People who live alone with weak hands or a bad back need help with fetching, tidying and laundry. They need a wheeled dual-arm humanoid household robot that works in an ordinary flat, at the cupboards and floors already there. It takes things off the floor, lifts them with one or both hands and puts them away on high shelves.

We are a specialist maker and sell through dealers. They deliver the robot by van and service it in the home, so they must reach the fuses and change the battery without taking the upper body off. Anyone nearby must be able to stop the robot, and to free a person caught by it even when its main battery is dead.

The robot works indoors, among people, pets, rugs and door sills. Other makers' hands must fit its wrists.

Our shop machines, cuts, bends and assembles. Regular suppliers cast, forge, mould, form, extrude, print, wind springs, coat, and make circuit boards.

| Need | Target or limit |
|---|---|
| Volume | 200 a year |
| Load | 3 kg in each hand, anywhere in reach |
| High shelf | 1.9 m up, 400 mm ahead of the base, hand level |
| Floor | pick up 300 mm ahead of the base |
| Objects | up to 100 mm wide in one hand |
| Base, over everything | 700 x 550 mm |
| Height when parked | 1.6 m |
| Mass | 175 kg |
| Supply | 48 V; 4 hours at a mean 350 W |
| Travel | 1.2 m/s on clear floor |
| Floor faults | 5 degree ramps, 6 mm sills |
| Wrist face | ISO 9409-1-50-4-M6 |
| Safety | ISO 13482 |

**Design reasoning**

**From the floor to a 1.9 m shelf**

I set the arm at 305 mm from shoulder to elbow, 220 to the wrist and 180 to the tool face. The grip point lies 175 further out, and the shoulders sit 330 above a waist that bends to 90 degrees.

A level hand at 1.9 m, 400 mm ahead of the base, needs the waist at about 1.09 m with the torso upright. Picking off the floor with the torso at 60 degrees needs it at about 0.68 m. Even at a full 90 degrees the waist may be no higher than 0.86 m, so no fixed waist does both jobs. I give it a 500 mm lift, from 675 to 1,175 mm.

A telescope under the torso is the obvious lift. Between the 300 mm deck and the waist it has only 375 mm when closed, so 500 mm of stroke takes three nested sections. That puts two sets of guides in series, each carrying the whole tipping moment. A fixed column behind the torso needs one set, and it also houses the computer and the lift's drive. Its price is that it blocks the space right behind the torso.

**What hangs on the column**

With the torso level and both loaded arms stretched out, I estimate 285 N m at the rails. The guide blocks stand 80 mm apart in height, so each pair takes 285 / 0.08 = 3.6 kN, or 1.8 kN a block. Size 20 blocks carry several times that.

The moving mass with its loads is about 42 kg, or 412 N. The 1.27 N m servo on a 10 mm lead gives 2π x 1.27 x 0.9 / 0.010 = 718 N. Its 1.5 N m brake holds about 940 N.

The spine is a 6063 extrusion, 1,076 mm long. One router set-up mills the bed for rails and screw. The carriage is milled from 6061 and reaches out through two slots to a 10 mm cantilever plate on each side.

**Joints for 3 kg at full stretch**

Every arm joint and the waist is a hollow module: frameless motor, strain-wave reducer, brake and drive board. With estimated link masses, a level arm asks:

- Shoulder: 9.81 x (3 x 0.88 + 1.2 x 0.79 + 0.9 x 0.60 + 2.1 x 0.42 + 3.5 x 0.15) = 54 N m, against 60 rated.
- Elbow and upper-arm roll: 28 N m, against 30.
- Wrist bend and forearm roll: 14 N m, against 16.
- Waist: about 214 N m at 90 degrees with both arms out, against 200 rated and 450 peak.

The waist is therefore over its continuous rating in and near that pose, so the arms must be kept out of it. Its 3 N m brake holds 3 x 120 = 360 N m. The last roll joint sees only off-centre loads and is rated 10 N m.

Each bending joint carries the next link on one side plate, 10 to 12 mm thick. A second plate would need its own bearing beyond the drive board and would widen the arm. The links are milled from 7075. At 400 a year of each of six shapes, casting dies aren't justified; at several times the volume they would be.

**Hands**

Two parallel fingers are driven by a self-locking lead screw through a crosshead, and they open to 120 mm. The screw's rated 520 N gives each finger 260 x 11 x cos 40° / 55.7 = 39 N when nearly shut, where it is weakest. Holding 3 kg then asks a friction of 29.4 / (2 x 39) = 0.38, which silicone pads should give.

**Staying upright on a small base**

The base is 636 x 476 mm over its bumpers. Two driven wheels sit mid-length, so that it turns on the spot, with a castor in each corner. Each wheel is on a trailing arm. Its spring gives about 96 N, which at the wheel is 96 x 182 / 130 = 134 N; the wheel unit's own weight brings that to some 180 N.

A 5 degree ramp asks about 165 x 9.81 x sin 5° = 141 N. That is 5.6 N m a wheel against 10 rated, and a friction of about 0.4.

With both loaded arms out, the front castors are the tipping edge. Three 20 mm steel plates under the tail weigh 22 kg and add 22 x 9.81 x 0.41 = 88 N m. Lengthening the base forward to the 700 mm limit would gain about as much, but would hold the robot 64 mm further from every worktop. I take the ballast.

The chassis is 20 mm aluminium and the load deck 12 mm steel; both are laser-cut.

**Covers at 200 a year**

The column covers, skirts and deck cover are too large for moulds at this volume. They are thermoformed from ABS with 1 degree of draft, then routed. The torso, head and arm covers need bosses and close seams, so they are injection-moulded in aluminium tools with 2 mm walls. All of these are painted. The visor is thermoformed from smoked polycarbonate.

**Power and leads**

The battery holds 48 x 30 = 1,440 Wh. An energy chain takes power and data to the carriage, and they go on through the hollow waist axle. In the arms, three strands run from board to board through 8 mm tubes, and each tail's 6.8 mm plug passes the tube.

The strands fill 6.8 mm of that bore, so the 4.5 mm wrist-camera leads can't follow. They run outside with slack for every joint, and they can snag. Stretch sleeves must hold them to the arms, and their spare loops must move from the back to the room inside the back shell, so that no loop catches anyone. Whether the sleeves stay out of the bending joints' gaps is to be tested.

**Stopping and freeing**

The stop button and the bumpers act on a two-channel safety controller. It ramps the drives down, opens two contactors in series and drops the brakes. A standby battery, selector and guarded button on the column release one arm, the waist, the lift or the wheels with the main battery dead. What is let go sinks slowly, so a helper must hold it up if someone is caught beneath it. Few can hold 412 N, so the standby battery must also drive the lift and waist upward; its size is to be worked out.

**Building and servicing**

The chassis is filled first, then decked. The lift goes on as one unit, followed by the column's electronics and covers, the waist, the torso frame and neck, the arms module by module, the torso's shells, and last the head. The power board's fuses lie behind a lockable hatch in the base's left side. With the rear skirt off, the battery slides out backward under the deck, and the charging fuse is in reach. The torso hub's fuses lie behind the back shell; whether they come out through the rear torso plate's 46 x 56 mm window is to be tried.

**Check against the brief**

- 3 kg in each hand: not yet shown for the arm joints, as 54 of 60 and 28 of 30 N m leave a tenth or less on estimated masses (the arms must be weighed, and a joint over its rating needs a larger reducer); missed by the waist as a lasting hold at full stretch (214 against 200 N m), until the limit on reach below rules that pose out; the pads' friction is to be tested.
- High shelf: met, about 530 mm ahead of the base.
- Floor: met, about 320 mm ahead at 60 degrees of lean.
- Objects: met, 120 mm.
- Base: met, 636 x 476 mm.
- Parked height: met, 1,416 mm over the stop button.
- Mass: likely but not certain; I expect about 159 kg, only 9% under the limit, so it is to be weighed. The 150 kg rating is too low and must be raised to the weighed figure.
- Four hours: 1,440 / 350 = 4.1 h, met when new, with nothing left for ageing, so the battery must still hold 4 x 350 = 1,400 Wh at the end of its life. Its bay has no room for a larger case, so that takes denser cells, whose fit is to be checked.
- Travel: met, 1.5 m/s by the drive.
- Ramps: missed at a sharp foot, where the wheels must drop 227 x 263 / 490 x 0.087 = 10.6 mm between the castors and can drop only 10, and at a sharp crest, where they must rise as much and can rise only 8. The guide rods, and the carriers' holes round them, must give 12 mm both ways; the springs' grip at full drop is to be worked out. On the slope itself the drive torque is met; the tyres' grip is to be tested, and so is tipping, estimated at 12 degrees with both arms out.
- Sills: the wheels move 8 mm up and 10 down, but climbing from a standstill is missed. Two castors under about 600 N ask 600 x 0.65 = 390 N at a square 6 mm edge, and the driven tyres carry only 360 N. Larger castors or stronger wheel springs must be worked out, then tested, on rugs too.
- Wrist face: bolt circle, threads and pilot diameter met, but the pilot is only 3 mm deep, so a hand with a longer spigot won't seat; the standard's dowel hole is missed, as the force sensor's outer face, where a hand fits, has none. It needs a force sensor with that hole and a full-depth pilot, whose fixing screws and plug leave room for both.
- Stopping by anyone nearby: missed by the one stop button, 1.4 m up on the column behind the torso, where someone fallen can't reach it. The base needs buttons low at front and rear.
- ISO 13482: to be tested.
- Volume: the processes suit 200 a year.

Some weak spots remain. With both arms out, I estimate that 100 N more on the hands lifts the rear castors, so past 45 degrees of lean the controller allows only 45 N beyond the load. Someone leaning on a hand can still pull it over, so the safety controller must keep the hands no further out than shelf and floor ask; what then tips it is to be tested. The tyres skid at little over 1 m/s², so fast travel needs about 2 m of floor known to be free. The head has no brakes and may sink when power is off, so its pitch servo needs one. Only software keeps an arm from meeting the chest. A hand could be crushed there, so the chest needs a pressure pad wired like the bumpers.

The model that follows has none of these changes yet, and all of them hold up its release.

design.py (build123d, millimetres) builds the pieces and their assembly, and ends with product, the parts list, where each made piece names the folder of its shop programs. Its other words: bodies: what moves as one, the first standing still; joins: how the copies of a body hold; joints: a tree, each at 0 in the pose drawn; stops: copies that meet at the end of a range; loops: pins that close a linkage; couples: gears, screws, belts and cables; rolls: how it runs on the floor; springs: their two ends; cables: drawn only; order: each copy with the way it comes from, and how far; show: about six seconds of the product at work; along: threaded on before the wire is fixed; yearly: how many are made in a year; spec: the ratings, loads, sizes and flows of such a product; drives: what moves each axis; tools: tool points with their payload; tolerances: datums, sizes and fits that matter, by piece. Part 1 of 6:

FILE: design.py
"""Wheeled dual-arm humanoid with a rear lift column. It faces -x, and its left side is -y."""

import math
from bisect import bisect
from collections import defaultdict
from dataclasses import dataclass
from functools import cache
from itertools import accumulate, pairwise

from build123d import *


X, Y, Z = Vector(1, 0, 0), Vector(0, 1, 0), Vector(0, 0, 1)
SIDES = {"left": -1, "right": 1}
BOTH = (-1, 1)
CUT, KEEP = Mode.SUBTRACT, Mode.INTERSECT

# ---- Fasteners
PITCH = {2.5: 0.45, 3: 0.5, 4: 0.7, 5: 0.8, 6: 1, 8: 1.25, 10: 1.5, 12: 1}  # M12 is the limit switches' fine thread
CLEAR = {2.5: 2.9, 3: 3.4, 4: 4.5, 5: 5.5, 6: 6.6, 8: 9, 10: 11}
CAP_HEAD = {2.5: 4.5, 3: 5.5, 4: 7, 5: 8.5, 6: 10, 8: 13, 10: 16}
CAP_KEY = {2.5: 2, 3: 2.5, 4: 3, 5: 4, 6: 5, 8: 6, 10: 8}
BUTTON_HEAD = {3: (5.7, 1.65, 2), 4: (7.6, 2.2, 2.5)}
SUNK_HEAD = {6: 13.44, 8: 17.92}
BEARINGS = {6802: (15, 24, 5), 6805: (25, 37, 7)}
LEAD_IN = 0.3
PILOT_PLAY, RING_PRESS, RING_SLIP = 0.04, 0.02, 0.01
PIN_PRESS, PIN_PLAY, PIN_ROOM = 0.02, 0.03, 1.5
PANEL_THREAD, COVER_HOLE = 22, 4.9

# ---- Base
BASE_L, BASE_R = 610, 70
BASE_W = 450
SKIN, DRAFT = 2, 1  # wall and draft of the thermoformed covers
SKIRT_Z, SLOT_Z, SKIRT_TOP, RIM_Z, DECK_TOP = 22, 196, 262, 264, 300
RAMP_X = (125, 175)
WHEEL_R, WHEEL_W, WHEEL_Y = 80, 50, 172
ARCH_R, ARCH_HOLE_R, ARCH_LIP = 111, 96, 1
BUMPER_Z, BUMPER_H, BUMPER_OUT = 21, 15, 13
LIGHT_Z, LIGHT_H, LIGHT_RUN = 164, 19, 41
SLOT_WALL = [(-210, 28), (-85, 213.5)]  # inside of the wall round the scanner: nose corner, side corner
SLOT_WALL_T = 1.5
HATCH, HATCH_T, HATCH_WALL = [(-84, 198, 2), (123, 198, 6), (171, 262, 3), (-84, 262, 2)], 6, 2.5
HATCH_OPENING = [(-72, 206, 6), (112, 206, 6), (148, 254, 6), (-72, 254, 6)]  # in the slot wall
KEY_AT = (17, 230)
LOCK_L, LOCK_FLATS, LOCK_SQUARE, CAM = 17, 20, 8, (14, 60, 2)
LIDAR_X = -246
DECK_COVER_SCREWS = [(-198, 0), (-136, 0)]
FILLER_SCREWS = [(228, -78), (228, 78)]
DECK_OPENING = (-20, 200, 125)  # its front, where the filler begins, half width; under the column
SKIRT_OPENING = [(-200, 24), (-80, 203), (252, 203)]
SOCKET_AT = (218, 200)  # charging socket in the right wall
GUARD_Y, RANGE_Z, RANGE_D, RANGE_L = 110, 135, 16, 13  # a range sensor on each side of the front and of the rear wall
CLIFF, CLIFF_X, CLIFF_HOLES = (30, 14, 6), 270, (-10, -2)  # a cliff sensor under the chassis beyond each castor
EDGE_LEAD_Z, EDGE_LEAD_HOLE = BUMPER_Z + 9, 4.5
CHASSIS, CHASSIS_Z, CHASSIS_T, DECK_T = (BASE_L - 31, BASE_W - 31, BASE_R - 15), 92, 20, 12
CHASSIS_TOP, DECK_FACE = CHASSIS_Z + CHASSIS_T, DECK_TOP - SKIN
DECK_Z = DECK_FACE - DECK_T
DECK_POSTS = [(-170, 0), (-62, -148), (-62, 148), (175, -178), (175, 178)]
FRONT_POSTS = [(LIDAR_X, -38), (LIDAR_X, 38)]
SKIRT_SCREW_Z, SKIRT_POST, ARCH_SCREW_X, ARCH_FLOOR, END_SCREW_Y = CHASSIS_Z + CHASSIS_T / 2, 12, 101, 2, 100
WALL_SCREWS_X = (-55, 150)
DECK_PORT, DECK_PORT_D = (172, 0), 42
CASTORS = [(sx * 245, sy * 155) for sx in BOTH for sy in BOTH]
CASTOR_HOLES, CASTOR_R, CASTOR_W, CASTOR_TRAIL = 46, 37.5, 24, 18
COUNTERWEIGHT = [(110, 205, 8), (160, 205, 8), (160, 160, 8), (184, 160, 8), (184, 94, 8), (285, 94, 8)]  # half of it, clear of the castors' sweep
COUNTERWEIGHT_T, COUNTERWEIGHTS, COUNTERWEIGHT_SCREWS = 20, 3, [(x, s * y) for x, y in ((140, 125), (250, 65)) for s in BOTH]
PIVOT_X, PIVOT_Z, PIVOT_D, DROOP, BUMP = -130, 62, 12, 10, 8
CARRIER_SWING = [round(math.degrees(travel / -PIVOT_X), 1) for travel in (-DROOP, BUMP)]
CARRIER_T, CARRIER_H, CARRIER_TAIL = 26, 32, 16
PIVOT_BLOCK, PIVOT_SCREWS, PIVOT_WEB = (40, 54), (24, 40), 11
ROD_X, ROD_Y, ROD_D, ROD_GUIDE_D, ROD_SEAT_D, STOP_WASHER = 52, 155, 10, 17, 25, (18, 6.4, 1.6)
HUB_CIRCLE, HUB_PILOT, BUSH_D, BUSH_L = 36, 16, 16, 25
SPRING = dict(wire=2.5, outer=23, active_coils=20, free_length=165, fitted_length=122)
POWER_BOARD, POWER_BOARD_HOLES, POWER_SCREW_HOLE, POWER_BOARD_AT, BOARD_POST = (120, 90), (110, 80), 3.2, (-22, -78), 50
POWER_PLUGS = {"battery": (42, -29), "wheels": (42, -10), "upper body": (42, 8), "lift": (42, 26), "contactor": (0, -23),
               "converter": (-44, -33), "precharge": (-52, -17), "power button": (-52, -4),
               "lidar": (-52, 15), "left light": (-38, 15), "right light": (-22, 15), "limits": (-50, 26), "lift inputs": (-22, 26),
               "safety": (-40, 37)}
POWER_FUSES = {name: (-26 if name == "converter" else 20, POWER_PLUGS[name][1])
               for name in ("battery", "wheels", "upper body", "lift", "converter")}


@dataclass(frozen=True)
class Unit:
    """A bought box on a flange: its size, the spread and thread of its four screws, and its place on its plate."""

    size: tuple
    spread: tuple
    screw: float
    at: tuple
    flange: float = 3


BATTERY = Unit((200, 280, 140), (140, 300), 6, (180, 0), 4)
CHARGING_FUSE, CHARGING_FUSE_AT = (36, 16, 14), (120, 180, CHASSIS_TOP)
CHARGING_RELAY = Unit((32, 30, 30), (44, 20), 4, (230, 178))
WHEEL_DRIVE = Unit((130, 96, 32), (142, 70), 4, (-5, 50))
CONVERTER = Unit((74, 60, 32), (86, 40), 4, (-140, 80))
CONTACTORS = [Unit((44, 44, 58), (56, 28), 4, (-128, y)) for y in (-94, -46)]
SAFETY = Unit((60, 70, 45), (72, 50), 4, (-215, -88))
COMPUTER = Unit((110, 110, 72), (120, 90), 3, (0, 960), 6.5)
LIFT_DRIVE = Unit((110, 76, 34), (120, 56), 3, (0, 770), 6.5)
HUB = Unit((56, 50, 24), (66, 36), 3, (0, 315), 4)
SWITCH_HUB = Unit((100, 60, 26), (110, 40), 3, (0, 860), 6.5)
RELEASE_BATTERY = Unit((60, 110, 32), (44, 122), 4, (100, 873))  # on the spine's right wall

# ---- Column and lift
LIFT_TRAVEL = 500
WEB_X, WEB_T, SPINE_BACK, SPINE_HALF, SPINE_TOP = 53, 10, 143, 78, 1374
TOE_X, FRONT_X, SEAM_X, COLUMN_Z = -49, 11, 110, (301, 1400)
COLUMN_HALF = 130
RIDGE = (SEAM_X - 3, 1392)  # the roof's rear half is nearly level
COLUMN_FRONT = [(TOE_X, 220), (TOE_X, 352, 150), (FRONT_X, 556, 120), (FRONT_X, 1382, 9), (*RIDGE, 60)]
SCREEN_TOP, SCREEN_FOOT, NAPE, HEEL = (190, 1390), (259, 1140), (239, 1104), (273, 220)
COLUMN_REAR = [(*SCREEN_TOP, 9), (*SCREEN_FOOT, 24), (*NAPE, 30), HEEL]
COLUMN_EDGE = 8
HAUNCH_X, HAUNCH_R, HAUNCH_Z, HAUNCH_ANGLES = 204, 60, (600, 1250), (32, 3)  # the rear corners turn in, less and less toward the screen
SEAM = 0.4
SIDE_SCREW_X, SIDE_SCREWS_Z = 125, (784, 962, 1100, 1126, 1303)
FLANK_SCREW = (95, 612)
COVER_RAIL_X, COVER_RAIL_Z, COVER_RAIL_T, COVER_RAIL_LAND = (48, 66, 131), (580, 1330), 2, (12, 4.5)  # its foot, web and edge
COVER_RAIL_SCREWS = [(57, z) for z in (612, 840, 1070, 1300)]
STAYS_Z, STAY_W, STAY_T, STAY_L, STAY_Y, STAY_HOLES = (552, 1082), 24, 3, 165, 57, (8, 32)
WING_Y, WING_SCREWS_Z = 96, (585, 790, 975, 1160, 1345)
VENTS_Z = [z + 15 * k for z in (438, 870) for k in range(5)]
VENT = (90, 7)
WING_X, WING_T, FIN_T = FRONT_X + SKIN, 5, 5
SPEAKER_AT, SPEAKER_HOLE = (169, 381), 40
COLUMN_CAMERA, FISHEYE_D = (223, 1054), 16
BUTTON_Z, STOP_AT = 1022, (160, 85)
RELEASE_X, RELEASE_Z, RELEASE_L = 172, {"Release button": 900, "Release selector": 850}, 28  # in the column's right wall
SCREEN, SCREEN_WINDOW = (226, 238), (1165, 1365, 105)  # glass; z0, z1 and half width of its window
NOSE_X, NOSE_Z, CAP_H = -44, (548, 1372), 36
GAP_X, FIN_END = (-27, -9), 27  # the slot that the carriage runs in, which turns back round the ends of the spine's fins
CAP_SCREW, CAP_WALL, CAP_TUBE, CAP_TONGUE, STRIP_SCREW = (42, 15), 2.5, 13, (38, 16, 3), (30, 9)
WINDOW_HALF = 81
RAIL_Y, RAIL_Z, RAIL_L, RAIL_PITCH, RAIL_HOLES = 50, 607, LIFT_TRAVEL + 158, 60, 11  # size 20 profile rail
BUFFERS_Z, RAIL_SEAT = (RAIL_Z - 10, RAIL_Z + RAIL_L + 10), 9
BED_Y, BED_STOCK = (-RAIL_Y - 10, RAIL_Y + 11), 1.5  # the milled bed of rails and screw; the left rail lies against its edge
BLOCK_H, BLOCK_HOLES, BLOCK_THREAD, BLOCK_GRIP, BLOCKS_Z = 30, (32, 36), 6, 40, (646, 726)  # HGH20CA
CARRIAGE_X, CARRIAGE_Z, CARRIAGE_HALF = (-25, -11), (606, 752), 80
LUG_X, LUG_TOP = WEB_X - 4, CARRIAGE_Z[0] + 36  # the nut's seat, whose back the limit switches sense
LIMIT_D, LIMIT_L, LIMIT_X, LIMITS_Z = 12, 35, LUG_X + 1, (CARRIAGE_Z[0] + 3, LUG_TOP + LIFT_TRAVEL - 3)
SCREW_X, SCREW_LEAD, NUT_D, NUT_CIRCLE = WEB_X - 28, 10, 36, 47  # DIN 69051 nut 20 x 10
FIXED_Z, FLOATING_Z, SUPPORT_HOLES, SUPPORT_SEAT = 496, 1300, 54, 31.5  # BK15 and BF15
MOTOR_Z, MOTOR_L, MOTOR_CIRCLE, MOTOR_PILOT, MOTOR_FLANGE = 426, 125, 70, 50, 8  # 60 mm servo frame
MOTOR_SHAFT, MOTOR_SHAFT_L, SCREW_END, SCREW_END_L = 14, 30, 12, 13
SHAFT_KEYS, KEY_L = {MOTOR_SHAFT: (5, 3), SCREW_END: (4, 2.5)}, 10  # DIN 6885: width, depth in the shaft
JAW_D, JAW_L, JAW_HUB = 30, 35, 11  # size 14 jaw coupling
JAW_SLIT, JAW_SCREWS = 1, [(11, 3.5, z) for z in (JAW_HUB / 2, JAW_L - JAW_HUB / 2)]
JAW_Z = MOTOR_Z + MOTOR_SHAFT_L - JAW_HUB
SCREW_END_Z = JAW_Z + JAW_L - JAW_HUB
MOTOR_PLATE_T, MOTOR_PLATE_SCREWS_Y, MOTOR_PLATE_HALF = 12, (-43, 43), 33
MOTOR_POCKET, MOTOR_POCKET_X = (DECK_FACE - 20, MOTOR_Z + MOTOR_PLATE_T + 8, MOTOR_PLATE_HALF + 2), WEB_X + 3
MOTOR_PORT, WEB_PORT, WEB_PORT_D = (0, 335), (-19, 575), 27
TRUNK_D, ETHERNET_D = 5, 6.5  # the trunk's flat twin for 48 V, and its data cable
CHAIN, CHAIN_WAY, CHAIN_R = (26, 15), (20, 10.5), 48  # energy chain: outside, inside, bend
CHAIN_END_L, CHAIN_EAR_T, CHAIN_EAR_Y, CHAIN_EAR_HOLES, CHAIN_EAR_SINK = 28, 14, 16, (-7, 7), 3.5
CHAIN_GROOVE, CHAIN_GROOVE_X = (40, 60), 0
CHAIN_GUIDE_T, CHAIN_GUIDE_Y, CHAIN_GUIDE_LEGS, CHAIN_GUIDE_EAR = 1.5, 58, (23, 39), 24  # its right leg leaves the trunk room
CHAIN_FIXED = (NOSE_X + SKIN + CHAIN_GUIDE_T, -CHAIN_R, 976)  # its front face, and the middle of its fixed end
CHAIN_MOVING = (CARRIAGE_X[0] - CHAIN_EAR_T, CHAIN_R, 726)
GUSSET_X, GUSSET_T = 105, 5
GUSSET_WALL = [(s * 22, h) for h in (45, 150) for s in BOTH]  # along x, over the deck
GUSSET_FOOT = [(x, 30) for x in (-70, -24, 24, 70)]  # along x, out from the spine
TRAY_Z, TRAY_T, TRAY_SCREWS = (700, 1200), 4, [(s * 48, z) for z in (714, 1035, 1186) for s in BOTH]
FANS_Z, FAN_HOLES = (1085, 1155), 50

# ---- Waist and torso; heights count from the waist axis
WAIST_X, WAIST_Z, LEAN = -150, 675, 11
CANTILEVER_T, CANTILEVER_SCREWS_Z = 10, (617, 650, 674, 686, 722)
DOWEL_D, DOWELS_Z = 6, (638, 698)  # they stand proud, to be pulled
CHEEK_R, CHEEK_Y = 66, (80, 108)
CHEEK_SCREWS = [(-28, 38), (90, 35), (90, -45)]
AXLE_D, AXLE_FLOAT, AXLE_CIRCLE, AXLE_BORE, AXLE_FLANGE = 28, 0.4, 40, 19, 4
HIP_T, IDLE_HIP_Y, HIP_TOP = 12, 44, 140
FRAME_X, FRAME_T = 48, 4
HUB_X = HUB.size[2] - FRAME_X
HIP_SCREWS_Z, SHOULDER_SCREWS_Z, NECK_SCREWS_Y = (72, 100, 128), (-17, 17), (-25, 25)
SHOULDER_DOWEL, SHOULDER_DOWELS_Z, DOWEL_POSITION = (4, 12), (-28, 28), 0.05
HIP_DOWEL, HIP_DOWELS_Z = (6, 12), (86, 114)  # they take the waist's torque into the torso plates and hold its two bearings in line
NECK_PLATE_Z = 362
SHOULDER_Y, SHOULDER_Z, UPPER_ARM, FOREARM, WRIST = 213, 330, 305, 220, 180
BELT_TOP = 113
SHELL, SHELL_DRAFT, BOSS_DRAFT = 2, 1, 0.6
INSIDE_R, LOW_BOSS = SHELL / 2, 7  # the mouldings' inside corners are rounded, and the roots of all but the low bosses
TORSO_ROWS = [  # z, x0, x1, half width, fullness
    (BELT_TOP + SEAM, -68, 76, 94, 3.2),
    (166, -78, 79, 107, 3),
    (230, -94, 81, 126, 3),
    (285, -101, 82, 143, 3.2),
    (335, -98, 80, 147, 3.4),
    (375, -85, 73, 143, 3.2),
    (399, -70, 60, 122, 2.6),
    (410, -59, 47, 82, 2.3),
    (413, -51, 39, 56, 2),
]
BELT_ROWS = [(-24, -52, 52, 75, 6), (8, -62, 74, 76, 6), (45, -66, 88, 77, 6), (80, -66, 84, 78, 5), (BELT_TOP, -68, 76, 93, 3.2)]
STUB_R, STUB_Y = 55, 154.5
BACK_SCREWS = [(s * y, z) for y, z in ((62, 190), (104, 290)) for s in BOTH]
SHELL_SCREWS = [(s * y, z) for y, z in ((88, 142), (108, 215), (100, 391)) for s in BOTH]
BELT_SCREWS = [(-8, 86), (26, 86)]
BUNDLE_Z, BUNDLE_D = 335, 12  # the clip that the camera leads' loops hang from
WRAP_AT, WRAP_L = (98, 255), 40  # the strap that gathers them below it
LEAD_SLOT_Y, LEAD_SLOT = 114, (14, 5.5)  # where they enter, at the seam on each shoulder
BOSS_X = -8  # where the two shells' bosses meet

# ---- Neck and head; the head's heights count from the middle of the visor's seam
NECK_X, COWL_TOP = -6, 474
NECK_PORT_X, NECK_PORT_D = NECK_X + 34, 16
HEAD_PITCH, SEAM_TILT = 20, 9
NOD_AT = (-54, 535)  # pitch axis: ahead of the yaw axis, over the waist
HEAD_AXIS = (50, -24)  # pitch axis in the head
SERVO_D, SERVO_L, HORN, SERVO_CIRCLE, HORN_CIRCLE = 46, 34, 3, 36, 20
NECK_Z = NECK_PLATE_Z + 8 + SERVO_L + HORN
NECK_WEB, NECK_FOOT, NECK_R = (-22, -17), 16, 7.5
NECK_COVER_SCREWS = {-1: (3, 487), 1: (-9, 492)}
COLLAR_R, COLLAR_H = (34, 30), 36  # at its foot and at its top
NECK_ROWS = [(478, -29, 10, 17, 2), (486, -50, 8, 24, 2.5), (497, -70, 4, 28, 2.8), (509, -86, -3, 33, 2.4), (522, -93, -11, 39, 2.1), (535, -95, -13, 41, 2),
             (550, -92, -16, 38, 2), (564, -83, -25, 29, 2), (573, -69, -39, 15, 2), (576, -59, -49, 5, 2)]
NECK_WINDOW = [(-19, -13), (-60, -7), (-60, 60), (-13, 60), (5, 23)]  # for the head's arm and lead, about the pitch axis
COWL_SCREWS = [(s * 36, 430) for s in BOTH]
COWL_ROWS = [(403, -63, 51, 76, 2.2), (424, -58, 43, 56, 2.1), (445, -49, 33, 41, 2), (COWL_TOP, -41, 29, 35, 2)]
HEAD_ROWS = [
    (-120, -4, 12, 6, 2),
    (-115, -10, 37, 21, 2),
    (-104, -21, 55, 38, 2.1),
    (-84, -39, 70, 54, 2.2),
    (-48, -72, 91, 70, 2.2),
    (-28, -90, 101, 76, 2.2),
    (-8, -95, 108, 79, 2.2),
    (22, -100, 113, 81, 2.2),
    (57, -89, 101, 76, 2.2),
    (85, -65, 80, 62, 2.1),
    (103, -39, 59, 44, 2),
    (114, -17, 33, 21, 2),
    (117, -6, 10, 6, 2),
]
NAPE_SLOPE = 25  # the head's opening looks back and down from the pitch axis
NAPE_THROAT, NAPE_MOUTH = 43, (38, 60, 45)  # its liner: radius round the neck's ball; distance from the axis, half length and half width of the mouth
HEAD_SCREWS = [(s * y, z) for y, z in ((58, 55), (47, -62)) for s in BOTH]
FACE_PLATE_X, FACE_PLATE_T, HEAD_ARM_T = 4, 3, 8
HEAD_ARM_SCREWS_Z, HEAD_ARM_HALF = (-25, -5), 14
VISOR_RIM = (5, 2.5)  # width, wall
DEPTH_CAMERA, DEPTH_HOLES, DEPTH_SPACER = (90, 25, 25), 45, 45
DEPTH_FOOT_Z, DEPTH_FOOT_HOLE, DEPTH_SEAT = -52, 5, 16  # its bracket's lower edge, and the holes along each leg
BROW, BROW_GAP, BROW_RUN = (102, 38), 8, 45  # the visor's flat window before that camera
FISHEYES = [(0, 62), (-52, 20), (52, 20)]
HEAD_HUB = Unit((40, 24, 12), (47, 16), 3, (-12, -20), 4)


# ---- Joint modules; z runs from the output face backward
@dataclass(frozen=True)
class Drive:
    size: int
    ratio: int
    d: float  # reducer and housing flange
    length: float  # reducer
    circle: float  # screws through reducer and flange
    screw: tuple
    out_d: float
    out_circle: float
    out_screw: float
    pilot: float
    flange: float
    barrel: float  # housing behind the flange
    stator: tuple  # outside, bore, length
    brake: tuple  # outside, length, screw circle
    rating: tuple  # rated N m, peak N m, degrees a second, brake N m
    grams: tuple  # reducer, motor, brake
    case_pin: tuple  # the dowel through reducer, housing and link
    out_pin: tuple  # the dowel in the output flange
    out_count: int = 6
    flat_in: int = 0  # a flat reducer, in the case of that smaller size, whose bearing plate and brake it shares

    @property
    def name(self):
        return f"{self.size}F" if self.flat_in else str(self.size)

    @property
    def frame(self):
        return self.flat_in or self.size

    @property
    def seat(self):
        return self.length + self.flange

    @property
    def stator_end(self):
        return self.length + 6 + self.stator[2]

    @property
    def back(self):
        return self.stator_end + 7.5

    @property
    def brake_end(self):
        return self.back + self.brake[1]

    @property
    def tube_end(self):
        return self.brake_end + 3

    @property
    def hub(self):
        return self.length / 2 + 0.5

    @property
    def spline_r(self):
        return round(self.size * 1.27, 1)

    @property
    def plate_d(self):
        return self.stator[0] + 1.5

    @property
    def cable_way(self):
        return min(self.pilot - 8, max(CABLE_BUSHES))

    def ring_holes(self, z):
        return circle_of(self.circle, 6, z, 30)

    def brake_holes(self, z):
        return circle_of(self.brake[2], 3, z, 90)

    def lead_hole(self, z):
        return 0.3 - self.brake[2] / 2, 0, z

    def case_pin_at(self, z):
        return *polar(self.circle / 2, PIN_ANGLE), z

    def out_pin_at(self, z):
        return *polar(self.out_circle / 2, PIN_ANGLE), z


D14 = Drive(14, 100, 62, 18, 55, (3, 20), 46, 40, 3, 24, 3, 48, (43, 25, 14), (46, 8, 38), (10, 28, 225, 0.2), (300, 95, 70), (3, 12), (3, 8))
D17F = Drive(17, 120, 62, 20, 55, (3, 20), 46, 40, 3, 24, 3, 48, (43, 25, 18), (46, 8, 38), (16, 37, 225, 0.2), (350, 125, 70), (3, 12), (3, 8), flat_in=14)
D17 = Drive(17, 100, 80, 23, 73, (3, 25), 58, 46, 4, 30, 4, 66, (60, 34, 18), (56, 10, 47), (30, 70, 180, 0.5), (560, 230, 130), (3, 12), (4, 10))
D20 = Drive(20, 100, 90, 27, 83, (3, 25), 66, 54, 4, 36, 4, 76, (68, 40, 21), (62, 11, 53), (60, 107, 180, 0.8), (820, 350, 180), (3, 12), (4, 10), 12)
D32 = Drive(32, 120, 120, 40, 108, (6, 40), 90, 70, 8, 44, 6, 94, (85, 52, 27), (80, 14, 70), (200, 450, 45, 3), (2500, 700, 400), (6, 24), (6, 16))
SHAFT_D, SHAFT_BORE, SHAFT_FLATS, SHAFT_SHOULDER = 15, 11, 13.6, 17.4
TUBE_D, TUBE_BORE, TUBE_HEAD, TUBE_MOUTH = 10, 8, (14, 5), 0.4
OUTPUT_RING, MOTOR_RING = (15, 9.5, 2), (33, 20.6, 3.1)  # the encoders' magnets: outside, bore, height
WAVE_SPRING, SPRING_GAP = (23.6, 19.5, 0.7), 0.5  # behind the rear rotor bearing: outside, bore, height; the room that it has
PIN_ANGLE, PIN_PROUD = -15, 0.4  # the output's dowel stands proud by that share of its length
LEAD_HOLE, LEAD_NOTCH = 5.2, 9  # the motor's wires pass the housing's back wall and the brake
BOARD_D, BOARD_HOLE, BOARD_CIRCLE, BOARD_SCREW_HOLE, BOARD_T, BOARD_GAP = 47, 11, 39, 2.7, 1.6, 4.5
MOTOR_PADS, BRAKE_PADS = [(-19.2, y) for y in (8.2, 0, -8.2)], [(17.9, -8.6), (16.4, -12.6)]
BUS_PADS_X, BUS_PADS_Y = (-4.3, 0, 3.6), 18.8  # 48 V, ground, and the CAN pair with the brake release's core
RING_T, FOOT_T, SPIGOT, RING_BACK = 8, 7, 2, -7
STRAND_D, STRAND_BEND, STRAND_HEIGHT = 2.2, 7, 1.6
TAIL_CLAMP, TAIL_CLAMP_Y, TAIL_SQUEEZE, TAIL_CLAMP_SEAT = (4, 4.5), -14.2, 0.3, 2  # the bar across a board's outgoing tail: width, height
PLUG, PLUG_NOSE, JOINT_SOCKET = (6.8, 6), (5, 8), (7, 16)  # across and long; the plug passes the cable tubes
GROOVE, GROOVE_WINDOW = (8, 5), 12  # the harness and its plug lie in the outer face of each fork link
CABLE_BUSHES = {16: 6.5, 18: 9}  # hole: length


# ---- Arms; along z, with each bending joint about y
@dataclass(frozen=True)
class Knuckle:
    """A bending joint with the stem that leads to it from one roll joint and the fork that leads on to the next."""

    before: Drive
    drive: Drive
    after: Drive
    stem: float  # roll output to the bending axis
    fork: float  # bending axis to the next roll output
    radius: float  # the barrel
    half: float
    face: float  # y of the output face
    plate: tuple  # the fork link's side plate: outer y, half width, z of its step, y beyond the step
    beam: tuple  # the stem link's H section: half width, half depth
    cradle: float  # where the fork link's cradle begins
    swing: tuple
    flank: tuple  # the stem cover's flank, which the fork's scoops clear: half width at the axis, flare
    cheek_screw: tuple
    stem_rows: tuple  # z, half x, half y, fullness
    fork_rows: tuple

    @property
    def way_depth(self):
        """Of the harness's hole in the stem link's foot."""
        return 30 if self.beam[1] else 18.5


SHOULDER = Knuckle(D20, D20, D17, 62, 134, 49.5, 38, 35, (51, 27, 84, 45), (24, 0), 71, (-85, 120), (37.5, 0), (15, 42),
                   ((0.5, 35.5, 35.5, 2), (10, 35.5, 35.7, 2.05), (24, 33, 36.2, 2.3), (44, 33, 36.5, 3)),
                   ((0, 52, 55.5, 5), (40, 53, 56, 4.2), (80, 55, 56.5, 3), (114, 56, 56, 2)))
DISHES, DISH_CORNER = {-1: (93, 29.5, 0), 1: (120, 37, 1.5)}, 26  # the stem's way in the shoulder's cap and in its armpit: angle, distance from the axis, flare
ARMPIT_SEAM_Y = 35
CAP_SCREW_AT = (13, 78)  # y and z, in the flats of the shoulder's cradle
SCOOP_RIB, SCOOP_DRAFT = 2.6, 2.2  # the floor of an elbow's or a wrist's scoop
ELBOW = Knuckle(D17, D17, D17F, UPPER_ARM - SHOULDER.fork, 120, 45, 34, 31, (46, 22, 70, 36), (22, 16), 59, (-85, 85), (26.5, 10), (11, 42),
                ((-19, 56, 56, 2), (15, 56, 55, 2), (55, 50, 49, 2.1), (95, 40, 39, 2.4), (122, 34, 32.8, 2.8), (152, 31, 32, 3.2)),
                ((0, 47, 51, 5), (35, 47, 51, 4.2), (72, 46, 50.5, 3), (106, 45, 45, 2)))
WRIST_JOINT = Knuckle(D17F, D17F, D14, FOREARM - ELBOW.fork, 146, 38, 29, 29, (40, 18, 62, 0), (17, 12), 52, (-100, 100), (19, 17), (10, 34),
                      ((-13, 45, 45, 2), (8, 44, 43, 2), (30, 38.5, 37, 2.2), (50, 32, 29.5, 2.6), (66, 28, 27, 3), (84, 27, 27, 3.2)),
                      ((0, 40, 45, 5), (30, 39.5, 45, 4.2), (65, 38, 44, 3), (110, 36, 37.5, 2.1), (145.5, 34.5, 34.5, 2)))
KNUCKLES = {"Shoulder": SHOULDER, "Elbow": ELBOW, "Wrist": WRIST_JOINT}
ARM_POSE = {"left": (-29, 68, -72, 56, -30, 99, 176), "right": (57, 68, 12, 48, 72, 58, -42)}
CLIP_Z, LEAD_D = 64, 4.5  # the camera lead's clips on the forks
STEM_PLUG_Z, SHOULDER_PLUG = 38, (-14, 14.8)  # where plug meets socket on a stem's beam, and in y and z over the shoulder's foot
ROLL_RANGE = (180, 178, 178, 178)
JOINT_GAP, BOSS_WALL, BOSS_FLOOR, STEM_SCREW_Z = 1, 1.9, 3, 18
FLANGE_T, SENSOR_D = 12, 64
SENSOR_T = WRIST - WRIST_JOINT.fork - FLANGE_T
TOOL_CIRCLE, TOOL_PILOT, TOOL_PIN = 50, 31.5, 6  # ISO 9409-1-50-4-M6
TOOL_PLUG, TOOL_PLUG_THREAD, TOOL_SOCKET = (9, 20), (8, 6), (39, 9)  # M8 plugs of the gripper's lead: across, long; y and z of the sensor's socket
SENSOR_WELL, SENSOR_PLUG_Z = (26, 8), 14  # the arm's last tail plugs in there: diameter, floor

# ---- Grippers; z from the tool flange, the fingers open along x
COUPLING_D, COUPLING_T, TONGUE = 68, 9, (24, 20, 14)
PALM_HALF, PALM_T, PALM_NECK, KNUCKLE_T = 27, 18, 70, 13
CROSSHEAD, CROSSHEAD_WEB, CROSSHEAD_SLOT = (36, 20, 9), 14.6, 8
INNER_PIVOT, OUTER_PIVOT, FINGER_LINK, CRANK_KNEE, FINGER_L = (11, 104), (23, 84), 56, (13, 21), 42
LINK_T, EYE_R, PIN_D, FINGER_W, PAD_X, PAD = 10, 4, 4, 16, 5, (11, 26, 2)
FINGERTIP = (2.5, 12)  # thick, wide
TAIL, TAIL_ANGLE, TAIL_PIN = 11, 34, 3  # the crank's tail lies level at that finger angle
TOOL_POINT = 175
FINGER_RANGE, FINGER_POSE = (-7, 75), {"left": 57, "right": -5}  # the pads meet at -6.2, and each has 0.8 to give before the crosshead's stop
GRIP_SERVO, GRIP_SERVO_Z, GRIP_LEAD, GRIP_NUT_D = (28, 42), 26, 1, 10
TONGUE_SCREWS, PALM_SCREW = [(-7.5, 16), (7.5, 16)], (19, 50)
GRIP_SOCKET_Z = 50  # the servo's socket, which is reached through the palm and the camera bracket
BRACKET_T, BRACKET_FOOT, BRACKET_LEG, BRACKET_LEAN, BRACKET_TILT, BRACKET_SHELF = 3, 20, 76, 14, 20, 44
WRIST_CAMERA, WRIST_CAMERA_HOLES = (42, 42, 23), 20


# ======== Helpers that many pieces share; some work on the part that is being built
def aim(point, way):
    """The place at a point whose z points that way."""
    return Location(Plane(Vector(point), z_dir=way))


def spot(frame, *point):
    return (frame * Pos(*point)).position


def heading(frame, way):
    return spot(frame, *way) - frame.position


def polar(r, angle):
    return r * math.cos(math.radians(angle)), r * math.sin(math.radians(angle))


def slope(angle):
    return math.tan(math.radians(angle))


def circle_of(d, count, z=0, start=0):
    return [(*polar(d / 2, start + 360 * k / count), z) for k in range(count)]


def corners(spread, z=0, at=(0, 0)):
    return [(at[0] + sx * spread[0] / 2, at[1] + sy * spread[1] / 2, z) for sx in BOTH for sy in BOTH]


def mirrored(half):
    """A half outline with y > 0, closed by its mirror image."""
    return [*half, *((p[0], -p[1], *p[2:]) for p in reversed(half))]


def window(z0, z1, half, corner=7.5):
    return [(-half, z0, corner), (half, z0, corner), (half, z1, corner), (-half, z1, corner)]


def side_plane(y):
    """For sketches in x and z; they extrude toward -y."""
    return Plane.XZ.offset(-y)


def outline(points):
    """A face through corners (x, y) or (x, y, radius)."""
    if sum(a[0] * b[1] - b[0] * a[1] for a, b in pairwise([*points, points[0]])) < 0:
        points = points[::-1]
    with BuildSketch() as sketch:
        Polygon(*[p[:2] for p in points], align=None)
        for x, y, radius in [p for p in points if len(p) == 3]:
            fillet(sketch.vertices().sort_by_distance((x, y, 0))[0], radius)
    return sketch.sketch


def prism(plane, points, amount, mode=Mode.ADD, both=False):
    extrude(plane * outline(points), amount, dir=plane.z_dir, both=both, mode=mode)


def turned(points, at=Location(), mode=Mode.ADD):
    """Revolves corners (radius, z) about the z of a place."""
    revolve(at * (Plane.XZ * outline(points)), Axis.Z.located(at), mode=mode)


def sleeve(outside, bore, z0, z1, at=Location(), mode=Mode.ADD):
    turned([(bore / 2, z0), (outside / 2, z0), (outside / 2, z1), (bore / 2, z1)], at, mode)


def brick(xs, ys, zs):
    return Solid.make_box(*(abs(b - a) for a, b in (xs, ys, zs)), Plane((min(xs), min(ys), min(zs))))


def block(xs, ys, zs, mode=Mode.ADD):
    add(brick(xs, ys, zs), mode=mode)


def rods(points, way, d, length, frame=Location()):
    return [frame * Solid.make_cylinder(d / 2, length, Plane(Vector(p), z_dir=way)) for p in points]


def drill(points, way, d, depth, frame=Location()):
    """Holes from those points, along a way."""
    add(rods(points, way, d, depth, frame), mode=CUT)


def plain_ring(outside, bore, z0, z1):
    with BuildPart() as ring:
        sleeve(outside, bore, z0, z1)
    return ring.part


def flowing(rows, count=240):
    """Close rows on curves that pass through the given ones and never overshoot them."""
    steps = [math.hypot(b[0] - a[0], max(abs(v - u) for u, v in zip(a[1:4], b[1:4]))) for a, b in pairwise(rows)]
    rates = [[(v - u) / h for u, v in zip(a, b)] for (a, b), h in zip(pairwise(rows), steps)]
    slopes = [rates[0], *([2 * p * q / (p + q) if p * q > 0 else 0 for p, q in zip(a, b)] for a, b in pairwise(rates)), rates[-1]]
    run, out = [0, *accumulate(steps)], []
    for i in range(count + 1):
        k = min(bisect(run, run[-1] * i / count), len(steps)) - 1
        h, t = steps[k], (run[-1] * i / count - run[k]) / steps[k]
        weights = (1 + 2 * t) * (1 - t) ** 2, t * t * (3 - 2 * t), t * (1 - t) ** 2 * h, t * t * (t - 1) * h
        out.append([sum(w * v for w, v in zip(weights, four)) for four in zip(rows[k], rows[k + 1], slopes[k], slopes[k + 1])])
    return out


@cache
def sculpt(rows, wall=0, shut=(False, False), count=16, draft=(0, 0)):
    """A smooth solid along z through rows (z, x0, x1, half y, fullness); with a wall, the room in it, which runs out of ends that aren't shut.

    Drafts narrow it toward +x and toward +y.
    """
    fine = flowing(rows)
    heights = [r[0] for r in fine]

    def row_at(z):
        k = min(max(bisect(heights, z), 1), len(fine) - 1)
        t = min(max((z - heights[k - 1]) / (heights[k] - heights[k - 1]), 0), 1)
        return [u + (v - u) * t for u, v in zip(fine[k - 1], fine[k])]

    def inside(z):
        near = [(row_at(z + dz), r) for r, dz in (polar(wall, a) for a in range(-85, 86, 5))]
        return z, max(q[1] + r for q, r in near), min(q[2] - r for q, r in near), min(q[3] - r for q, r in near), row_at(z)[4]

    def section(z, x0, x1, half, n):
        ways = [polar(1, 7.5 + 15 * k) for k in range(24)]
        reach = [(abs(c) ** n + abs(s) ** n) ** (-1 / n) for c, s in ways]
        a, unit = (x1 - x0) / 2, [(c * r, s * r) for (c, s), r in zip(ways, reach)]
        points = [Vector(x0 + a + u * (a - slope(draft[1]) * half * v), v * (half - slope(draft[0]) * a * u), z) for u, v in unit]
        return Wire([Edge.make_spline(points, periodic=True, parameters=list(range(25)))])

    stations = fine[:: (len(fine) - 1) // count]
    if wall:
        low, high = heights[0] + (wall if shut[0] else -1), heights[-1] - (wall if shut[1] else -1)
        stations = [inside(low + (r[0] - heights[0]) * (high - low) / (heights[-1] - heights[0])) for r in stations]
    return Solid.make_loft([section(*r) for r in stations])


@dataclass(frozen=True)
class Folding:
    """Sheet with parallel bends: its thickness, inside radius, the flat legs along x, and the angles between them (up is positive)."""

    t: float
    radius: float
    legs: tuple
    angles: tuple

    @property
    def k(self):
        return 0.38 if self.radius <= self.t else 0.43

    def allowance(self, angle):
        return math.radians(abs(angle)) * (self.radius + self.k * self.t)

    def start(self, leg):
        """Where a leg begins in the flat."""
        return sum(self.legs[:leg]) + sum(map(self.allowance, self.angles[:leg]))

    def pivot(self, leg):
        return self.start(leg) + self.legs[leg], 0, self.t + self.radius if self.angles[leg] > 0 else -self.radius

    def place(self, leg):
        """Takes a leg from the flat to where it lies once bent."""
        frame = Location()
        for k, angle in enumerate(self.angles[:leg]):
            frame *= Pos(*self.pivot(k)) * Rot(0, -angle, 0) * Pos(*self.pivot(k)).inverse() * Pos(-self.allowance(angle), 0, 0)
        return frame

    def fold(self, flat):
        with BuildPart() as sheet:
            blank = Solid.extrude(flat.face(), Z * self.t)
            for k, length in enumerate(self.legs):
                leg = Compound((blank & brick((self.start(k), self.start(k) + length), (-2000, 2000), (-1, self.t + 1))).solids())
                add(self.place(k) * leg)
                if k < len(self.angles):
                    axis = Axis(self.pivot(k), -Y if self.angles[k] > 0 else Y)
                    add([self.place(k) * Solid.revolve(end, abs(self.angles[k]), axis) for end in leg.faces().group_by(Axis.X)[-1]])
        return sheet.part


# ======== Outer bodies, from which the covers are cut
def rounded_tub(z0, top, edge, wall, past):
    """The base's plan, drafted upward from z0 and cut off along a side outline."""
    grow = past * slope(DRAFT) - wall
    with BuildPart() as tub:
        with BuildSketch(Plane.XY.offset(z0 - past)):
            RectangleRounded(BASE_L + 2 * grow, BASE_W + 2 * grow, BASE_R + grow)
        extrude(amount=DECK_TOP + 20 - z0 + past, taper=DRAFT)
        with BuildSketch(Plane.XZ):
            add(outline([(-BASE_L, -50), *top, (BASE_L, -50)]))
            if wall:
                offset(amount=-wall)
        extrude(amount=BASE_W, both=True, mode=KEEP)
        crown = [f for f in tub.faces() if f.normal_at().Z > 0.3]
        rim = [e for f in crown for e in f.edges()]
        fillet([e for e in rim if sum(e.is_same(other) for other in rim) == 1], edge - wall)
    return tub.part


@cache
def skirt_body(wall=0, past=0):
    return rounded_tub(SKIRT_Z, [(-BASE_L, SLOT_Z), (RAMP_X[0], SLOT_Z, 8), (RAMP_X[1], SKIRT_TOP, 10), (BASE_L, SKIRT_TOP)], 6, wall, past)


@cache
def deck_body(wall=0, past=0):
    return rounded_tub(RIM_Z, [(-BASE_L, DECK_TOP), (BASE_L, DECK_TOP)], 6, wall, past)


def skirt_inset(z):
    return (z - SKIRT_Z) * slope(DRAFT)


def column_side(x):
    return COLUMN_HALF - abs(x - SEAM_X) * slope(DRAFT)


def haunch_angle(z):
    (low, high), (foot, top) = HAUNCH_Z, HAUNCH_ANGLES
    return top + (foot - top) * (1 + math.cos(math.pi * min(max((z - low) / (high - low), 0), 1))) / 2


@cache
def column_body(way, wall=0, past=0):
    """The column's front (-1) or rear (1) half, which runs so far past the seam."""
    start, end = SEAM_X - way * past, SEAM_X + way * 180
    mouth = SEAM_X - way * 10, COLUMN_HALF - wall + 10 * slope(DRAFT)
    with BuildPart() as half:
        if way < 0:
            prism(Plane.XY, mirrored([mouth, (end, column_side(end) - wall)]), COLUMN_Z[1])
        else:
            for z in range(HEEL[1] - 20, COLUMN_Z[1] + 1, 100):
                x, y = HAUNCH_X - wall * slope(haunch_angle(z) / 2), column_side(HAUNCH_X) - wall
                with BuildSketch(Plane.XY.offset(z)):
                    add(outline(mirrored([mouth, (x, y, HAUNCH_R - wall), (end, y - (end - x) * slope(haunch_angle(z)))])))
            loft()
        with BuildSketch(Plane.XZ):
            add(outline(COLUMN_FRONT + COLUMN_REAR))
            if wall:
                offset(amount=-wall)
        extrude(amount=200, both=True, mode=KEEP)
        split(bisect_by=Plane((start, 0, 0), z_dir=X * way))
        rim = [e for f in half.faces() if abs(f.normal_at().Y) > 0.5 for e in f.edges()]
        fillet([e for e in rim if sum(e.is_same(other) for other in rim) == 1 and abs(e.center().X - start) > 0.01 and e.center().Z > HEEL[1] + 1], COLUMN_EDGE - wall)
    return half.part


def nose_body(wall=0):
    """The lower end of the lift's nose."""
    low, top, rear = NOSE_Z[0] + wall, NOSE_Z[0] + CAP_H + wall, WING_X + wall
    flare = (rear - GAP_X[0]) * slope(BOSS_DRAFT)
    with BuildPart() as nose:
        prism(Plane.XZ, [(rear, low - flare), (NOSE_X + wall, low + flare, CAP_H - 2 - wall), (NOSE_X + wall, top), (rear, top)], WINDOW_HALF, both=True)
        prism(Plane.XY, mirrored([(x, SPINE_HALF - wall + (x - GAP_X[0]) * slope(BOSS_DRAFT)) for x in (NOSE_X - 5, rear + 5)]), top + 5, KEEP)
        fillet([e for e in nose.edges() if abs(e.center().Y) > 1 and e.center().X < rear - 0.1 and e.center().Z < top - 0.1], CAP_WALL + 1 - wall)
    return nose.part


def slot_end():
    """Where the nose's slot turns back into the column."""
    front, floor, r = GAP_X[0], NOSE_Z[0] + GAP_X[0] - NOSE_X, CAP_H - 2 - GAP_X[0] + NOSE_X
    with BuildPart() as slot:
        prism(Plane.XZ, [(WING_X, floor - 1.5), (front, floor + 1.5, r), (front, NOSE_Z[0] + CAP_H + 2), (WING_X, NOSE_Z[0] + CAP_H + 6)], WING_Y, both=True)
    return slot.part


def cheek_body(wall=0):
    """The right cantilever cover, about the waist axis."""
    rear, top, bevel = FRONT_X - 3.5 - WAIST_X, CHEEK_R - wall, 11 - 0.6 * wall
    with BuildPart() as cheek:
        with BuildSketch(side_plane(CHEEK_Y[0] - wall)):
            with BuildLine():
                nose = ThreePointArc((0, top), (-top, 0), (0, -top))
                Polyline(nose @ 1, (30, -top), (rear + wall, -top - 20), (rear + wall, top), nose @ 0)
            make_face()
            fillet(vertices().sort_by_distance((30, -top, 0))[0], 150)
        extrude(amount=CHEEK_Y[0] - CHEEK_Y[1], taper=SHELL_DRAFT)
        chamfer([e for e in cheek.faces().sort_by(Axis.Y)[-1].edges() if e.center().X < rear - 1], bevel)
        fillet([e for e in cheek.edges() if e.center().X < rear - 1 and e.center().Y > CHEEK_Y[0] + 1 and e.bounding_box().size.Y < 1], INSIDE_R + SHELL - wall)
    return cheek.part


def half_rows(rows, s):
    """Rows made even about the seam, with the depth of their front (-1) or back (1)."""
    return centred((z, abs(xs[s > 0]), half, n) for z, *xs, half, n in rows)


def trunk_body(s, wall=0):
    """Of this the chest (-1) or the back (1) takes its half."""
    return sculpt(half_rows(TORSO_ROWS, s), wall, (False, True), 20, (s * SHELL_DRAFT, 0))


def drum(radius, half, z, s):
    """Adds a drum along y, whose ends are drafted toward side s."""
    sleeve(2 * radius, 0, -half - 5, half + 5, Pos(0, 0, z) * Rot(-90, 0, 90 + 90 * s))
    prism(Plane.XY.offset(z), mirrored([(x, half - s * x * slope(BOSS_DRAFT)) for x in (-100, 100)]), 100, KEEP, both=True)


@cache
def torso_body(s, wall=0):
    with BuildPart() as torso:
        add(trunk_body(s, wall))
        for side in BOTH:
            turned([(0, 100), (STUB_R + 4 - wall, 100), (STUB_R - wall, STUB_Y - wall - 2.5, 8 - wall), (0, STUB_Y + 5 - wall)],
                   aim((0, 0, SHOULDER_Z), Y * side) * Rot(0, 0, 40))
            if not wall:
                fillet(torso.edges(Select.NEW), SHELL)
    return torso.part


def belt_body(s, wall=0):
    with BuildPart() as belt:
        drum(CHEEK_R - wall, CHEEK_Y[0] - JOINT_GAP - wall, 0, s)
        fillet(belt.faces().filter_by(GeomType.PLANE).edges(), INSIDE_R + SHELL - wall)
        add(sculpt(half_rows(BELT_ROWS, s), wall, count=10, draft=(s * SHELL_DRAFT, 0)))
    return belt.part


def head_body(s, wall=0):
    """Of this the visor (-1) or the shell (1) takes its half."""
    return sculpt(half_rows(HEAD_ROWS, s), wall, (True, True), 24, (s * SHELL_DRAFT, 0))


def funnel(wall=0, start=0):
    """The room in the nape's liner, along its own z from the pitch axis; with a wall, its outside."""
    far, long, wide = NAPE_MOUTH
    with BuildPart() as cone:
        for z in start, 2 * far:
            with BuildSketch(Plane.XY.offset(z)):
                Ellipse(*(NAPE_THROAT + wall + (half - NAPE_THROAT) * z / far + more for half, more in ((long, 1), (wide, 0))))
        loft(ruled=True)
    return cone.part


def cowl_body(s, wall=0):
    return sculpt(half_rows(COWL_ROWS, s), wall, count=8, draft=(s * SHELL_DRAFT, 0))


@cache
def neck_body(wall=0):
    """The turning neck, about the yaw axis: a collar, out of which a stalk swells into the ball that the head nods on."""
    (foot, top), low, high = COLLAR_R, COWL_TOP + JOINT_GAP - wall, COWL_TOP + COLLAR_H - wall
    with BuildPart() as neck:
        turned([(0, low), (foot - wall, low), (top - wall, high, 7 - wall), (0, high + 3)], Rot(0, 0, 10))
        add(sculpt(tuple(NECK_ROWS), wall, (True, True)))
        if not wall:
            fillet(neck.edges(Select.NEW), SHELL)
    return neck.part


def centred(rows):
    return tuple((z, -x, x, y, n) for z, x, y, n in rows)


@cache
def stem_body(k, wall=0):
    """A limb that narrows into the barrel of its bending joint."""
    with BuildPart() as limb:
        drum(k.radius - wall, k.half + wall, k.stem, 1)
        add(sculpt(centred(k.stem_rows), wall, count=10, draft=(SHELL_DRAFT, 0)))
        if not wall:
            fillet(limb.edges(Select.NEW), SHELL / 2)
    return limb.part


def scoop_floors(k):
    """The two places where the stem's flank lies at the ends of its swing; x runs outward along it, and z into the fork."""
    return [Rot(0, 0, 90 - 90 * s) * Rot(0, 90 - abs(swing) - k.flank[1], 0) * Pos(0, 0, k.flank[0]) for s, swing in zip(BOTH, k.swing)]

def scoop(k, s):
    """What the stem sweeps between the fork's cheeks, from the seam to the cheek on side s."""
    high, r = k.half + JOINT_GAP, k.radius + JOINT_GAP
    with BuildPart() as swept:
        turned([(0, 0), (r + high * slope(BOSS_DRAFT), 0), (r, high), (0, high)], aim((0, 0, 0), Y * s))
        for floor in scoop_floors(k):
            way = heading(floor, Y).Y * s
            prism(Plane(floor * Location(Plane.YZ.offset(10))), [(0, high * slope(SCOOP_DRAFT)), (way * high, 0), (way * high, -100), (0, -100)], 100)
        block((-100, 100), (0, s * high), (-100, 0))
    return swept.part


def scoop_ribs(k, s):
    """The ribs that close that scoop on both sides of the barrel."""
    start = math.sqrt((k.radius + JOINT_GAP) ** 2 - k.flank[0] ** 2) - 2

    def rib(floor, y, grow):
        corners = (start - grow, -0.2 - grow), (70, -0.2 - grow), (70, SCOOP_RIB + grow), (start - grow, SCOOP_RIB + grow)
        return floor * Wire.make_polygon([(x, y * heading(floor, Y).Y * s, z) for x, z in corners])

    return [Solid.make_loft([rib(floor, y, y * slope(BOSS_DRAFT)) for y in (-1, 60)], ruled=True) for floor in scoop_floors(k)]


def dish(s, grow=0, bore=0):
    """The round-cornered trough that the shoulder's stem swings into on side s, outside a bore about the axis."""
    (angle, floor, flare), half = DISHES[s], SHOULDER.half + JOINT_GAP + grow
    with BuildPart() as trough:
        for x in -40, 100:
            with BuildSketch(Rot(0, 0, 90 - 90 * s) * Rot(0, 90 - angle, 0) * Location(Plane.YZ.offset(x))):
                add(outline(window(-100, floor + grow, half + (x + 10) * slope(flare), DISH_CORNER + grow)))
        loft(ruled=True)
        if bore:
            drill([(0, -60, 0)], Y, bore, 120)
    return trough.part


def stem_way(s):
    """That trough, with the room for the barrel."""
    half = SHOULDER.half + JOINT_GAP
    return dish(s) + rods([(0, -half, 0)], Y, 2 * (SHOULDER.radius + JOINT_GAP), 2 * half)


def fork_sections(k):
    _, r, half, n = k.fork_rows[0]
    crown = [(-r * f, r * math.sqrt(1 - f * f), half * (1 - f**n) ** (1 / n), n - 2.5 * f * f) for f in (0.975, 0.9, 0.75, 0.55, 0.3)]
    return centred([*crown, *k.fork_rows])


def fork_body(k, s, wall=0):
    """A limb that begins in two round cheeks, one on each side of the barrel; the cover on side s takes its half."""
    return sculpt(fork_sections(k), wall, (True, False), draft=(s * SHELL_DRAFT, 0) if k is SHOULDER else (0, s * SHELL_DRAFT))


# ======== The skeleton
WAIST = Pos(WAIST_X, 0, WAIST_Z)
TORSO = WAIST * Rot(0, -LEAN, 0)
NECK = TORSO * Pos(NECK_X, 0, 0)
NOD = NECK * Pos(NOD_AT[0], 0, NOD_AT[1])
HEAD = NOD * Rot(0, SEAM_TILT, 0) * Pos(-HEAD_AXIS[0], 0, -HEAD_AXIS[1])
NAPE_PLACE = Pos(HEAD_AXIS[0], 0, HEAD_AXIS[1]) * Rot(0, 90 + NAPE_SLOPE, 0)  # in the head
ARMPIT_EDGE = Plane((0, ARMPIT_SEAM_Y - SEAM / 2, 0), z_dir=(-slope(BOSS_DRAFT), -1, 0))  # in the shoulder's fork
TO_Y = Rot(-90, 0, 0)  # turns z onto y


def arm_frames(side):
    """The place of the first module on the torso, then that of each of the seven links."""
    s, angles = SIDES[side], ARM_POSE[side]
    frames = [TORSO * Pos(0, s * (SHOULDER_Y - SHOULDER.stem), SHOULDER_Z) * Rot(-90 * s, 0, 0) * Rot(0, 0, 90 * s)]
    output = frames[0]
    for k, roll, bend in zip(KNUCKLES.values(), angles[::2], angles[1::2]):
        frames.append(output * Rot(0, 0, roll))
        frames.append(frames[-1] * Pos(0, 0, k.stem) * Rot(0, bend, 0))
        output = frames[-1] * Pos(0, 0, k.fork)
    return [*frames, output * Rot(0, 0, angles[6])]


# ======== Hole patterns that two pieces share
def on_side(points, y):
    return [(x, y, z) for x, z in points]


def on_front(points, x):
    return [(x, y, z) for y, z in points]


def on_level(points, z):
    return [(p[0], p[1], z) for p in points]


def unit_holes(unit):
    return [p[:2] for p in corners(unit.spread, at=unit.at)]


def along(a, b, z):
    """The point at height z on the column's outline from a to b, and the way out of it."""
    return Vector(a[0] + (b[0] - a[0]) * (z - a[1]) / (b[1] - a[1]), 0, z), Vector(a[1] - b[1], 0, b[0] - a[0]).normalized()


RODS = [(ROD_X, s * ROD_Y) for s in BOTH]
BASE_UNITS = [("Battery", BATTERY), ("Wheel drive", WHEEL_DRIVE), ("Converter", CONVERTER), ("Safety controller", SAFETY),
              ("Charging relay", CHARGING_RELAY), *(("Contactor", unit) for unit in CONTACTORS)]
TRAY_UNITS = {"Computer": COMPUTER, "Lift drive": LIFT_DRIVE, "Network switch": SWITCH_HUB}
FOOT_BOLTS = [(GUSSET_X + x, s * (SPINE_HALF + out)) for s in BOTH for x, out in GUSSET_FOOT]
RAIL_SCREWS_Z = [RAIL_L / 2 + RAIL_PITCH * (k - RAIL_HOLES // 2) for k in range(RAIL_HOLES)]
BLOCK_SCREWS = [p[:2] for s in BOTH for z in BLOCKS_Z for p in corners(BLOCK_HOLES, at=(s * RAIL_Y, z))]
NUT_SCREWS = [(SCREW_X + x, y) for x, y, _ in circle_of(NUT_CIRCLE, 4, start=45)]
SUPPORTS = {"Fixed support": (FIXED_Z, 27, (6, 21)), "Floating support": (FLOATING_Z, 20, (10,))}  # foot, height, rows of screws
SUPPORT_SCREWS = [(s * SUPPORT_HOLES / 2, z + up) for z, _, rows in SUPPORTS.values() for up in rows for s in BOTH]
MOTOR_PLATE_SCREWS = [(y, MOTOR_Z + MOTOR_PLATE_T / 2) for y in MOTOR_PLATE_SCREWS_Y]
CAP_SCREWS = [(s * CAP_SCREW[0], z) for z in (NOSE_Z[0] + CAP_SCREW[1], NOSE_Z[1] - CAP_SCREW[1]) for s in BOTH]
STRIP_Z = NOSE_Z[0] + CAP_H, NOSE_Z[1] - CAP_H
FIN_Z = NOSE_Z[0] + FIN_END, NOSE_Z[1] - FIN_END
STRIP_SCREWS = [(s * STRIP_SCREW[0], z) for z in (STRIP_Z[0] + STRIP_SCREW[1], STRIP_Z[1] - STRIP_SCREW[1]) for s in BOTH]
FIXED_EAR, MOVING_EAR = ([(y + s * CHAIN_EAR_Y, z + up) for up in CHAIN_EAR_HOLES] for (_, y, z), s in ((CHAIN_FIXED, 1), (CHAIN_MOVING, -1)))
WING_SCREWS = [(s * WING_Y, z) for z in WING_SCREWS_Z for s in BOTH]
SIDE_SCREWS = [(SIDE_SCREW_X, z) for z in SIDE_SCREWS_Z]
CANTILEVER_SCREWS = [(sum(CARRIAGE_X) / 2, z) for z in CANTILEVER_SCREWS_Z]
DOWELS = [(sum(CARRIAGE_X) / 2, z) for z in DOWELS_Z]
ARCH_SCREWS, END_SCREWS = ([(s * at, SKIRT_SCREW_Z) for s in BOTH] for at in (ARCH_SCREW_X, END_SCREW_Y))
HIP_Y = D32.seat - CARRIAGE_HALF
SHOULDER_PLATE_Y = SHOULDER_Y - SHOULDER.stem - D20.seat - RING_T / 2
HIP_SCREWS = [(y + HIP_T / 2, z) for y in (HIP_Y, IDLE_HIP_Y) for z in HIP_SCREWS_Z]
HIP_DOWELS = [(y + HIP_T / 2, z) for y in (HIP_Y, IDLE_HIP_Y) for z in HIP_DOWELS_Z]
YOKE_SCREWS = [(s * SHOULDER_PLATE_Y, SHOULDER_Z + z) for s in BOTH for z in SHOULDER_SCREWS_Z] + [(y, NECK_PLATE_Z + RING_T / 2) for y in NECK_SCREWS_Y]
YOKE_DOWELS = [(s * SHOULDER_PLATE_Y, SHOULDER_Z + z) for s in BOTH for z in SHOULDER_DOWELS_Z]
HORN_Y = NECK_WEB[1] + SERVO_L + HORN
WAIST_MODULE = Pos(0, -CARRIAGE_HALF, 0) * Rot(90, 0, 0)

SCREEN_POINT, SCREEN_WAY = along(SCREEN_TOP, SCREEN_FOOT, (SCREEN_TOP[1] + SCREEN_FOOT[1]) / 2)
SCREEN_PLACE = Location(Plane(SCREEN_POINT, x_dir=Y, z_dir=SCREEN_WAY))
BUTTON_PLACE = aim(*along(NAPE, HEEL, BUTTON_Z))
ROOF_RISE = (SCREEN_TOP[1] - RIDGE[1]) / (SCREEN_TOP[0] - RIDGE[0])
STOP_PLACE = aim((*STOP_AT, SCREEN_TOP[1] - ROOF_RISE * (SCREEN_TOP[0] - STOP_AT[0])), Vector(-ROOF_RISE, 0, 1))
SOCKET_PLACE = Location(Plane((SOCKET_AT[0], BASE_W / 2 - skirt_inset(SOCKET_AT[1]), SOCKET_AT[1]), x_dir=-X, z_dir=(0, 1, slope(DRAFT))))
RANGE_PLACES = {s: [aim((s * (BASE_L / 2 - skirt_inset(RANGE_Z)), side * GUARD_Y, RANGE_Z), Vector(s, 0, slope(DRAFT))) for side in BOTH] for s in BOTH}
CLIFF_PLACES = [Location(Plane((s * CLIFF_X, side * GUARD_Y, CHASSIS_Z), x_dir=X * s, z_dir=-Z)) for s in BOTH for side in BOTH]
CLIFF_SCREWS = [(s * (CLIFF_X + x), side * GUARD_Y) for s in BOTH for side in BOTH for x in CLIFF_HOLES]
RELEASE_PLACES = {piece: aim((RELEASE_X, column_side(RELEASE_X), z), Vector(slope(DRAFT), 1, 0)) for piece, z in RELEASE_Z.items()}
SPEAKER_PLACE = aim((SPEAKER_AT[0], -column_side(SPEAKER_AT[0]), SPEAKER_AT[1]), Vector(slope(DRAFT), -1, 0))
CAMERA_TURN = slope(haunch_angle(COLUMN_CAMERA[1]))
CAMERA_Y = column_side(HAUNCH_X) - (COLUMN_CAMERA[0] - HAUNCH_X) * CAMERA_TURN + 0.1
CAMERA_DIP = (COLUMN_CAMERA[0] - HAUNCH_X) * (slope(haunch_angle(COLUMN_CAMERA[1] + 1)) - CAMERA_TURN)
CAMERA_PLACES = [aim((COLUMN_CAMERA[0], s * CAMERA_Y, COLUMN_CAMERA[1]), Vector(CAMERA_TURN, s, CAMERA_DIP)) for s in BOTH]
REAR_WAY = heading(BUTTON_PLACE, Z)
STAY_SCREWS = [along(NAPE, HEEL, z)[0] + Y * s * STAY_Y for z in STAYS_Z for s in BOTH]
STAY_PLACES = [Location(Plane(along(NAPE, HEEL, z)[0] - REAR_WAY * (SKIN + STAY_L) + Y * s * (SPINE_HALF + STAY_T), x_dir=REAR_WAY, z_dir=-Y * s))
               for z in STAYS_Z for s in BOTH]


# ======== Standard parts
def socket_screw(d, length, head, key):
    top = head[-1][1]
    with BuildPart() as screw:
        turned([(0, -length), (d / 2 - 0.12 * d, -length), (d / 2, 0.12 * d - length), (d / 2, 0), *head, (0, top)])
        with BuildSketch(Plane.XY.offset(top)):
            RegularPolygon(key / 2, 6, major_radius=False)
        extrude(amount=-0.55 * top, mode=CUT)
    return screw.part


def make_cap_screw(d, length):
    r = CAP_HEAD[d] / 2
    return socket_screw(d, length, [(r, 0), (r, 0.9 * d), (r - 0.1 * d, d)], CAP_KEY[d])


def make_button_screw(d, length):
    head, high, key = BUTTON_HEAD[d]
    return socket_screw(d, length, [(head / 2, 0), (head / 2, 0.5 * high, 0.5 * high), (0.28 * head, high)], key)
